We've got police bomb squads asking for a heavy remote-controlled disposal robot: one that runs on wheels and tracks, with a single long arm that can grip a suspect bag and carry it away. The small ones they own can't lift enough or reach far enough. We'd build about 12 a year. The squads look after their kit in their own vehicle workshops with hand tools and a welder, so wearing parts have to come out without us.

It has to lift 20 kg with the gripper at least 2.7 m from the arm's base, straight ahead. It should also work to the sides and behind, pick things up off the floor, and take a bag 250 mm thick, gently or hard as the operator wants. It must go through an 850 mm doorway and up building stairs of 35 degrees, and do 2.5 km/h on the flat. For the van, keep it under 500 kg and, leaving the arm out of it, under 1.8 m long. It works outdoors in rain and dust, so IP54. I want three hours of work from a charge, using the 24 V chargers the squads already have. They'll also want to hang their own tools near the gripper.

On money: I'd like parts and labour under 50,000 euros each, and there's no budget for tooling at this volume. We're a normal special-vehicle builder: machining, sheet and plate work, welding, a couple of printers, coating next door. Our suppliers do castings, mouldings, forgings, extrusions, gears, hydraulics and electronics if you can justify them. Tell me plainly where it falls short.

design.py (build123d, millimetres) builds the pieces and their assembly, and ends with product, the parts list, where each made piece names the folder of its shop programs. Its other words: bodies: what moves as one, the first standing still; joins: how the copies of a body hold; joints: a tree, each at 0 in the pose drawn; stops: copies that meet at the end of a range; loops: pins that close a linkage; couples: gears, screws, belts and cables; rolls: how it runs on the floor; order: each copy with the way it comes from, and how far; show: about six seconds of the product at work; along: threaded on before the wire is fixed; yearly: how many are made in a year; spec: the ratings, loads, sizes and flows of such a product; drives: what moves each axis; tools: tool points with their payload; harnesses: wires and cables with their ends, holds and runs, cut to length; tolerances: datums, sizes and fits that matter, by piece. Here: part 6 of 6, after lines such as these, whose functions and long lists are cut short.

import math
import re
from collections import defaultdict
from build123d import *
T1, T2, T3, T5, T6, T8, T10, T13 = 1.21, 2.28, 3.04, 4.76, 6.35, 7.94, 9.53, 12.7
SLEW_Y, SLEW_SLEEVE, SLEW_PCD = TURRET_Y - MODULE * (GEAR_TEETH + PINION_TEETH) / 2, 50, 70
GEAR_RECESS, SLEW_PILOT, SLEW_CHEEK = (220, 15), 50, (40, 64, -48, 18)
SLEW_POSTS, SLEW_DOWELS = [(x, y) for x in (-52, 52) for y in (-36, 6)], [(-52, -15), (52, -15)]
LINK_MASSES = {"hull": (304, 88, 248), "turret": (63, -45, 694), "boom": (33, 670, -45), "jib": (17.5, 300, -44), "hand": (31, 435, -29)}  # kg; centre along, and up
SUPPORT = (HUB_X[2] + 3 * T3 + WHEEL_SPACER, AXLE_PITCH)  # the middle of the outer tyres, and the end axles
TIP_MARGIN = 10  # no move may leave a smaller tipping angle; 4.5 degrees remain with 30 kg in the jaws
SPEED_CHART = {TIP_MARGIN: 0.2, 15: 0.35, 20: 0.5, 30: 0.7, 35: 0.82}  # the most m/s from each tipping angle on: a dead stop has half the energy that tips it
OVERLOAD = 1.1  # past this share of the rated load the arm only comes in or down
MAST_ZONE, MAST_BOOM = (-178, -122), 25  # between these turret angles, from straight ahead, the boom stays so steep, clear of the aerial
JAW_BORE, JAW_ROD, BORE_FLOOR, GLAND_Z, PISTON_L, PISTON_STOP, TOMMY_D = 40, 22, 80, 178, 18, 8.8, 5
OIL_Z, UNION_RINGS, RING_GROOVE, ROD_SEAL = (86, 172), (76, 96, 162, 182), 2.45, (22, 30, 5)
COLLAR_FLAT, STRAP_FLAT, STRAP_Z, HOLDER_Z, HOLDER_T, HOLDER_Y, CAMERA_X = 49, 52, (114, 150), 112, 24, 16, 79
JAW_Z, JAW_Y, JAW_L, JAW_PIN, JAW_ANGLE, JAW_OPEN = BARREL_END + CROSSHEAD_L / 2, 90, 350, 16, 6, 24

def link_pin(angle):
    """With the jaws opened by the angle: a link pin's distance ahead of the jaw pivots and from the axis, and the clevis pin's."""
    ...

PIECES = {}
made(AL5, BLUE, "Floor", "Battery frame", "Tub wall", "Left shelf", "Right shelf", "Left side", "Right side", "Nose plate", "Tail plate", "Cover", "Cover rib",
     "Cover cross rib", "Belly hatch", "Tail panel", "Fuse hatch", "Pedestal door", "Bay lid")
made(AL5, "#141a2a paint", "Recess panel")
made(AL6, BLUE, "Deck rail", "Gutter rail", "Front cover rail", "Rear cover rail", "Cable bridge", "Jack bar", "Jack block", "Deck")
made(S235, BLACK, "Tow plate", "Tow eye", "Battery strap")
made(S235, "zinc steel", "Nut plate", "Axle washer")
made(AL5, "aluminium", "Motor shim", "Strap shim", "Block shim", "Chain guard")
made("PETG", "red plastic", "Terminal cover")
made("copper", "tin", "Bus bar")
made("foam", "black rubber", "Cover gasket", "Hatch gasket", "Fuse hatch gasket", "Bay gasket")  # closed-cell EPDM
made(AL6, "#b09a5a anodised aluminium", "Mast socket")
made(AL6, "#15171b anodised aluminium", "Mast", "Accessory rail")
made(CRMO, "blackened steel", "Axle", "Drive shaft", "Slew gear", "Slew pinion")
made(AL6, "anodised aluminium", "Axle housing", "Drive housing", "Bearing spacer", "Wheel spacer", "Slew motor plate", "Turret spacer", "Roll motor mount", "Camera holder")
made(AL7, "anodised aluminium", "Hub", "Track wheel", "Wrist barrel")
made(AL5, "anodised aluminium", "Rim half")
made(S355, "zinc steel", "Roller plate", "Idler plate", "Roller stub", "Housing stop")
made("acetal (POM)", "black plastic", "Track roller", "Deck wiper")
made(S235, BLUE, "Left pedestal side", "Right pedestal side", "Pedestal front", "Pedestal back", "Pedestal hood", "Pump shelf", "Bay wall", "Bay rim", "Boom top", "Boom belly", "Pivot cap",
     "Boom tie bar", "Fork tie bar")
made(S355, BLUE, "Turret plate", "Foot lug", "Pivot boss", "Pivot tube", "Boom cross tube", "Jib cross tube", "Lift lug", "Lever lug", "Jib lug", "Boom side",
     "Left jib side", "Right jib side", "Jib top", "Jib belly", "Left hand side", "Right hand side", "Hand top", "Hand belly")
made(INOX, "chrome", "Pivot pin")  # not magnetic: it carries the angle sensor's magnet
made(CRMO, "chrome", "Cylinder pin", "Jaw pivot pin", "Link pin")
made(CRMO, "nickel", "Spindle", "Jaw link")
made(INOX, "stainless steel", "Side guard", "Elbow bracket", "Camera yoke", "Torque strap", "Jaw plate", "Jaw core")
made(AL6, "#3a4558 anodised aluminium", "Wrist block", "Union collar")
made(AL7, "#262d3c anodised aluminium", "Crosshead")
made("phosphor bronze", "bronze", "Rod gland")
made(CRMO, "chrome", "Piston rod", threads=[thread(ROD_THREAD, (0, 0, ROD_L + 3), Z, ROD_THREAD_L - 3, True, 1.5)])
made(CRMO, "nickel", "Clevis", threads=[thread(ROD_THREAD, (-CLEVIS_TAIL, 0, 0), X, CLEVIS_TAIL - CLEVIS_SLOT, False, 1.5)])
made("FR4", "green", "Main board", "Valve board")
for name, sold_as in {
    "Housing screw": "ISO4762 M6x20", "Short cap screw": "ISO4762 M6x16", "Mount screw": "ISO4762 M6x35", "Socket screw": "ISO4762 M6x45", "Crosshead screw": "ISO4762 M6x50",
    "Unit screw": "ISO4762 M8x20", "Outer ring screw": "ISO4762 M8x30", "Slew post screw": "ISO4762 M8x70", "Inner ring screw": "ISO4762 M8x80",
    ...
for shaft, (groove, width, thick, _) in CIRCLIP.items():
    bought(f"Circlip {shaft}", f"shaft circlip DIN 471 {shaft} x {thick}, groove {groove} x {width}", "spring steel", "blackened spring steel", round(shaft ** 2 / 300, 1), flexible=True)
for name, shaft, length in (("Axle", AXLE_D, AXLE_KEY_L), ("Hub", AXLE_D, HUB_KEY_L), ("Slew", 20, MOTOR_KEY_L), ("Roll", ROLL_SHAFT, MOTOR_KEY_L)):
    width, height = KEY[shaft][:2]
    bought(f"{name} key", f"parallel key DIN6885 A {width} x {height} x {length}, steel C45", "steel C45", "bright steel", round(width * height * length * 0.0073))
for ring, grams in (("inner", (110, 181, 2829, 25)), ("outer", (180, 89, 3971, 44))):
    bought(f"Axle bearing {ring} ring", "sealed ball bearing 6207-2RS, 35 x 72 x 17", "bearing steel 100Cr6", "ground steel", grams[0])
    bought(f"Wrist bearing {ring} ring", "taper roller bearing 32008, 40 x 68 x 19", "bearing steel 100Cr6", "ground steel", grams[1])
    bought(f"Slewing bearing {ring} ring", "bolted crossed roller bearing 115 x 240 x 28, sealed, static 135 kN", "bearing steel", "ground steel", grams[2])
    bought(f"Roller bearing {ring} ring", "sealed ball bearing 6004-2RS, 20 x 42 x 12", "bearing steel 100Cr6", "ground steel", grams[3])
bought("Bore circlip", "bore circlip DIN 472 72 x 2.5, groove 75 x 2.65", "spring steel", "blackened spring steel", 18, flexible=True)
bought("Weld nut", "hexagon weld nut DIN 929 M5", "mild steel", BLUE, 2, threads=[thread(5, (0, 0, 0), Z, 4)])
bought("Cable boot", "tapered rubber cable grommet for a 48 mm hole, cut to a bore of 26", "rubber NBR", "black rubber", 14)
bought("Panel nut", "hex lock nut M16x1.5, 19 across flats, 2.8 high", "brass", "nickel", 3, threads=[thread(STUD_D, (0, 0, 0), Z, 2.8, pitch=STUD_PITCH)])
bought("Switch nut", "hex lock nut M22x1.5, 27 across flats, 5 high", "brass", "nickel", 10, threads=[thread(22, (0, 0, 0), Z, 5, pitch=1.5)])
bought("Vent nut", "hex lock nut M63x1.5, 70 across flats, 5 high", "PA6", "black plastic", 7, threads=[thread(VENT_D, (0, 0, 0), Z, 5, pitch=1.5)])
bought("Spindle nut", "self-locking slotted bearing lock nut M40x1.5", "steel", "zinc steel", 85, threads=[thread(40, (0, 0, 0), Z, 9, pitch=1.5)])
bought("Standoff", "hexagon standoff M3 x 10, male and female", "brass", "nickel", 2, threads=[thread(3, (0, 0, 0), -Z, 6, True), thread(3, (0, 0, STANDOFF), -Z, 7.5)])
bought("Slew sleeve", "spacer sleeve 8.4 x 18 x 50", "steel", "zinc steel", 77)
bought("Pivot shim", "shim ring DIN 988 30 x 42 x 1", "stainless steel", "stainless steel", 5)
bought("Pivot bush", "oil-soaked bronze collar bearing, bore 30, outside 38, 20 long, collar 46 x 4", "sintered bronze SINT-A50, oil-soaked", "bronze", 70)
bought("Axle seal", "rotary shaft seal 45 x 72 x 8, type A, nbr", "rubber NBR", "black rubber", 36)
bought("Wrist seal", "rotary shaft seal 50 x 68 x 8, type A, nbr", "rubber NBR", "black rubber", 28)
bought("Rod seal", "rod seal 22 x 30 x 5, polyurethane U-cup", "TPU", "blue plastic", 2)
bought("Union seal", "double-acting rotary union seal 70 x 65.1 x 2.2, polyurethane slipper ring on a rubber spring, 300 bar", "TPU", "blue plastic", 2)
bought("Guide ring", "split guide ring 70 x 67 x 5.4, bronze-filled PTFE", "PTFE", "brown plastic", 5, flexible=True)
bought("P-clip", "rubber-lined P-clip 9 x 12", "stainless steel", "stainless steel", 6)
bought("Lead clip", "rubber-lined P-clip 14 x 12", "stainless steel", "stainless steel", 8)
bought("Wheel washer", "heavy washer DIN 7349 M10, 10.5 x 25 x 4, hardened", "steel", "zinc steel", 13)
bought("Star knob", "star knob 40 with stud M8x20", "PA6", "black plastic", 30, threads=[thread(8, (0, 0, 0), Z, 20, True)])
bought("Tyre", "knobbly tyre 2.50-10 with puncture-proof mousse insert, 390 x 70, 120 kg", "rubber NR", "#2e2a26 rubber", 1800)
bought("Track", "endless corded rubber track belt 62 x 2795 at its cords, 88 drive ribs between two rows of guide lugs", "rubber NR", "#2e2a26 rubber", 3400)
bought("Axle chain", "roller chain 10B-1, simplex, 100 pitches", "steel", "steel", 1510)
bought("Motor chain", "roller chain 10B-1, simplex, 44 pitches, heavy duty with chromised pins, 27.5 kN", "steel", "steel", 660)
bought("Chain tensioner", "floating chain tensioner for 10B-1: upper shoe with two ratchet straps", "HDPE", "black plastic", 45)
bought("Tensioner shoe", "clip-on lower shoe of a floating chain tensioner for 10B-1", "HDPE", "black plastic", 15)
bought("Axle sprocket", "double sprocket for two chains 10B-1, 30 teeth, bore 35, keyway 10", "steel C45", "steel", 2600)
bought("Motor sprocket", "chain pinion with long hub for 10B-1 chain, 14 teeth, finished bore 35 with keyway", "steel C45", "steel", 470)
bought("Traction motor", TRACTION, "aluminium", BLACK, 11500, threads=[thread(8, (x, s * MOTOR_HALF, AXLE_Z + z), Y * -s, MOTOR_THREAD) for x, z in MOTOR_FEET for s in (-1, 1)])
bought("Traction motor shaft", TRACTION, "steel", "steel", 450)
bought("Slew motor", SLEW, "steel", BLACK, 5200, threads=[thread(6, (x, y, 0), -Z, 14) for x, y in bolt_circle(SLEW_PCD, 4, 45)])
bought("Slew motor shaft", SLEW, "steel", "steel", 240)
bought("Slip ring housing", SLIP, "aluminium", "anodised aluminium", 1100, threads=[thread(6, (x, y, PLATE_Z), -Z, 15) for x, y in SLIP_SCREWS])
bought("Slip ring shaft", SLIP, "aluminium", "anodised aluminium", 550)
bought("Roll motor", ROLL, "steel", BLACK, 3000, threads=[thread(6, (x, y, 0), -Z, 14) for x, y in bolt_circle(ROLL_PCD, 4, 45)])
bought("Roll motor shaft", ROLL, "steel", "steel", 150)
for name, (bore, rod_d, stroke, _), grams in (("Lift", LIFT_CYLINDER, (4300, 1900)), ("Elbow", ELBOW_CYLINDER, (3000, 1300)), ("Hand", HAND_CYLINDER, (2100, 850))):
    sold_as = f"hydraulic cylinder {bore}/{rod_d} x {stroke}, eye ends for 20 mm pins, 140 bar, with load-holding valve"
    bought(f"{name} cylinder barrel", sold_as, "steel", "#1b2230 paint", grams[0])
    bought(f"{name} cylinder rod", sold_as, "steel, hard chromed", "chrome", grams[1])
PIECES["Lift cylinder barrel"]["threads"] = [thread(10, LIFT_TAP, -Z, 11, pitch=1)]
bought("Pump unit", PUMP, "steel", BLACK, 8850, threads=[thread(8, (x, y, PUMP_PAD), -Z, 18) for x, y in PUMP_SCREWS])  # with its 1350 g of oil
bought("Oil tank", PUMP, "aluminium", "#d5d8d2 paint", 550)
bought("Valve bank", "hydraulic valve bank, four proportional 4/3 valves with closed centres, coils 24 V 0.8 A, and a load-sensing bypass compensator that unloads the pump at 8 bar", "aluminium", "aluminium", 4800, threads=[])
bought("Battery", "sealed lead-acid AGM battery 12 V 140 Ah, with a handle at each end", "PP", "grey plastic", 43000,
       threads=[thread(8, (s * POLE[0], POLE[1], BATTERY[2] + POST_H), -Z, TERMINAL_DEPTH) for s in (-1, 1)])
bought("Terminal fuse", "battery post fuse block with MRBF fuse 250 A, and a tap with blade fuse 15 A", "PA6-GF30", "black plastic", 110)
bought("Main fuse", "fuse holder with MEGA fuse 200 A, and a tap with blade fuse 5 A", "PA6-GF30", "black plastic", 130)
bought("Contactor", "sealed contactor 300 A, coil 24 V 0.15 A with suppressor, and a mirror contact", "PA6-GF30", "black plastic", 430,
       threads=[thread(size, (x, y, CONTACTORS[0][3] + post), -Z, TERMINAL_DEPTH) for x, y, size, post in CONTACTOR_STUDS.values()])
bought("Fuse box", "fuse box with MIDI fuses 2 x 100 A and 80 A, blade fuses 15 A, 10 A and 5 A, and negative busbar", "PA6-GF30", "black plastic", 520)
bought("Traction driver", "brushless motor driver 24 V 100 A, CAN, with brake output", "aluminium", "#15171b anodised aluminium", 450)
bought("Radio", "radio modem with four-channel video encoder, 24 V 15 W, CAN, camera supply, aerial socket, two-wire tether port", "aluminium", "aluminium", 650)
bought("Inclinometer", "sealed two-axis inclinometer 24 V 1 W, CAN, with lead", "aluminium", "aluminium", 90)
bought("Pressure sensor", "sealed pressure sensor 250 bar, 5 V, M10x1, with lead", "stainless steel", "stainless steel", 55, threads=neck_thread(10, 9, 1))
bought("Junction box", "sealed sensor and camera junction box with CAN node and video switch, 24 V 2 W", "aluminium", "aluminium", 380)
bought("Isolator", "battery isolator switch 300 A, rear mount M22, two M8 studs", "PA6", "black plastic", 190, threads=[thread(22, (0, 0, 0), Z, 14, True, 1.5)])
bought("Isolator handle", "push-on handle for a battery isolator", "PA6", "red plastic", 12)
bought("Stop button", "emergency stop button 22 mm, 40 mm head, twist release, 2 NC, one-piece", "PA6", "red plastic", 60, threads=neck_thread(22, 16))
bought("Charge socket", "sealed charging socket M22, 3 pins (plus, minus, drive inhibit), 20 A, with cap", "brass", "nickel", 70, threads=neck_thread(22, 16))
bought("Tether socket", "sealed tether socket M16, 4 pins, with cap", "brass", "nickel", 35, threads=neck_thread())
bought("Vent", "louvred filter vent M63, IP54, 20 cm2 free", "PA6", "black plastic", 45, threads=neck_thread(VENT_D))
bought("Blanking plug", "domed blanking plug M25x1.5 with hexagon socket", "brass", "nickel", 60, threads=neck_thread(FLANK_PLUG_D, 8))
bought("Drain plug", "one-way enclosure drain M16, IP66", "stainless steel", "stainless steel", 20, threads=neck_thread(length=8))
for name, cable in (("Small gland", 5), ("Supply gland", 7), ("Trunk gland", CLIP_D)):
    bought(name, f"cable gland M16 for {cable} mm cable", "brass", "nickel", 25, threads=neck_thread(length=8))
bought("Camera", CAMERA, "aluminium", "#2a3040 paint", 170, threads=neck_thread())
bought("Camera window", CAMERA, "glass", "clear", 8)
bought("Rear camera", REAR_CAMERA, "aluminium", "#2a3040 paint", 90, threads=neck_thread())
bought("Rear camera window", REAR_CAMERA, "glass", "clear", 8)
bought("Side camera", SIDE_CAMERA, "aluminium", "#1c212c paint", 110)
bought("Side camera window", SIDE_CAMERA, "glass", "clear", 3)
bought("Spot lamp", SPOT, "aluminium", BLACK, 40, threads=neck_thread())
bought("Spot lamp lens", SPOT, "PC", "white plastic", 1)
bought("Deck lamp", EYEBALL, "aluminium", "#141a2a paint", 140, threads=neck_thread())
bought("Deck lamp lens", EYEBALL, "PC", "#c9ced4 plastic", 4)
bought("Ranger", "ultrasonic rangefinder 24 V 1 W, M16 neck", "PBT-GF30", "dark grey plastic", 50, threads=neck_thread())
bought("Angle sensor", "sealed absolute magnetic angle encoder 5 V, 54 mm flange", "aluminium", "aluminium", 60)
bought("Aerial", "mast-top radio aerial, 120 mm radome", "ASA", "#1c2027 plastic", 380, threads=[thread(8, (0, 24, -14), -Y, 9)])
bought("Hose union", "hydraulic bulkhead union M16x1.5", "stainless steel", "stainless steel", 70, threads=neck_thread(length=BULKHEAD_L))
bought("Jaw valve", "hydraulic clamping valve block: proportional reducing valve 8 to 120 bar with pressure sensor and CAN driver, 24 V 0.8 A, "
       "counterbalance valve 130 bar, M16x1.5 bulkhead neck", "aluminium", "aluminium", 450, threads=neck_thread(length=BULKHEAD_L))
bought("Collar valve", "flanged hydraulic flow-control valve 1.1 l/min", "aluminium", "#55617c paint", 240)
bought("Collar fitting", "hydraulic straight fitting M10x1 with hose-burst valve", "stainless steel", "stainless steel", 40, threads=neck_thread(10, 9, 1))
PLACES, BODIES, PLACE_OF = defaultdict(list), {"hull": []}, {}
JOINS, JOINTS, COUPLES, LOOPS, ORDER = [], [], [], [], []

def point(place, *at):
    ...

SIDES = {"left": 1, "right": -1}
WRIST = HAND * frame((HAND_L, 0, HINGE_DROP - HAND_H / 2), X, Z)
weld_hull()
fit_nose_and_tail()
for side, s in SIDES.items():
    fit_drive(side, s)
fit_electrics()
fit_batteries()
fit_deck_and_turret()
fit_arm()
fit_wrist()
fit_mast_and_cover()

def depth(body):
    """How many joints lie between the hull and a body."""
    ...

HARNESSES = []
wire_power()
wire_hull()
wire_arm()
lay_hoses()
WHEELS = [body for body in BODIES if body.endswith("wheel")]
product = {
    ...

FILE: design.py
    "pieces": PIECES,
    "bodies": BODIES,
    "joins": JOINS,
    "joints": sorted(JOINTS, key=lambda joint: depth(joint["moves"])),
    "loops": LOOPS,
    "stops": [{"joint": "grip", "at": link_pin(JAW_OPEN)[2] - link_pin(JAW_ANGLE)[2], "between": ["Piston rod-1", "Rod gland-1"]}],
    "couples": COUPLES,
    "rolls": {"along": [0, -1, 0], "wheels": [[body, next(c for c in BODIES[body] if c.startswith("Tyre"))] for body in WHEELS]},
    "drives": [
        *({"joint": f"{side} rear wheel", "by": [f"Traction motor-{k}", f"Traction motor shaft-{k}"], "rated": 320, "peak": 405, "speed": 240, "brake": True}
          for k, side in enumerate(SIDES, 1)),
        {"joint": "turret", "by": ["Slew motor-1", "Slew motor shaft-1"], "rated": 400, "peak": 600, "speed": 15, "brake": True},
        # Cylinders pushing at 140 bar: rated on their shortest lever, peak on their longest. They pull with 0.7 of that,
        # and their brake is a load-holding valve
        {"joint": "shoulder", "by": ["Lift cylinder barrel-1", "Lift cylinder rod-1"], "rated": 1950, "peak": 4100, "speed": 8, "brake": True},
        {"joint": "elbow", "by": ["Elbow cylinder barrel-1", "Elbow cylinder rod-1"], "rated": 1070, "peak": 1880, "speed": 12, "brake": True},
        {"joint": "wrist pitch", "by": ["Hand cylinder barrel-1", "Hand cylinder rod-1"], "rated": 690, "peak": 1200, "speed": 15, "brake": True},
        {"joint": "wrist roll", "by": ["Roll motor-1", "Roll motor shaft-1"], "rated": 60, "peak": 90, "speed": 60, "brake": True},
        {"joint": "grip", "by": ["Wrist barrel-1", "Piston rod-1"], "rated": 6200, "peak": 10500, "speed": 15, "brake": True},  # opening, and shutting: 1.5 kN at the tips
    ],
    "tools": [{"on": "Jaw core-1", "at": point(PLACE_OF["Jaw core-1"], JAW_L - 40, 1 - JAW_Y, T10 / 2), "payload_kg": 20,
               "limits": {"link_kg_and_centres": LINK_MASSES, "support_mm": SUPPORT, "least_tipping_angle": TIP_MARGIN, "metres_a_second_by_tipping_angle": SPEED_CHART,
                          "overload": OVERLOAD, "mast_zone_turret_angles": MAST_ZONE, "mast_zone_least_boom_angle": MAST_BOOM}}],
    # The strap is screwed to the collar before its dowels' holes are reamed. Deck and motor plate hold the slewing gears' centres within 0.1.
    "tolerances": {"together": [["Union collar", "Torque strap"]],
                   "Deck": {"general": "ISO 2768-mK", "datums": [[0, SLEW_Y - 40, 0], [0, SLEW_Y, 4]],
                            "features": [{"at": [0, SLEW_Y, 4], "size": "JS7", "position": 0.03},
                                         *({"at": [x, SLEW_Y + y, 4], "size": "H7", "position": 0.02} for x, y in SLEW_DOWELS)]},
                   "Slew motor plate": {"general": "ISO 2768-mK", "datums": [[SLEW_CHEEK[0] + 3, 0, T10 + SLEW_SLEEVE], [0, 0, 4]],
                                        "features": [{"at": [0, 0, 4], "size": "H7", "position": 0.03},
                                                     *({"at": [x, y, T10 + SLEW_SLEEVE - 4], "size": "H7", "position": 0.02} for x, y in SLEW_DOWELS)]}},
    "harnesses": HARNESSES,
    "order": ORDER,
    "show": [
        {"move": {"roll": 400, "grip": 45}, "seconds": 1.2},
        {"move": {"shoulder": -58, "elbow": 48, "wrist pitch": 83, "wrist roll": 90}, "seconds": 1.4},
        {"move": {"grip": -8}, "seconds": 0.7},
        {"move": {"shoulder": 20, "elbow": -30, "wrist pitch": 35, "wrist roll": 0}, "seconds": 1.4},
        {"move": {"turret": 60, "roll": 0}, "seconds": 1.3},
        {"move": {"turret": 0, "shoulder": 0, "elbow": 0, "wrist pitch": 0, "grip": 0}, "seconds": 1.2},
    ],
    "spec": {"grams": 448000, "volts": 24, "watts": 3000, "run_hours": 3, "ip": 54, "use": "outdoor", "loads": [{"in": "Wrist barrel-1", "bar": 140}],
             "flows": [{"of": "oil", "bar": 140, "in": point(WRIST, 0, s * (COLLAR_FLAT - 8), z), "out": point(WRIST, JAW_BORE / 2 - 4, 0, z), "bore": 2}
                       for s, z in zip((-1, 1), OIL_Z)]},
}
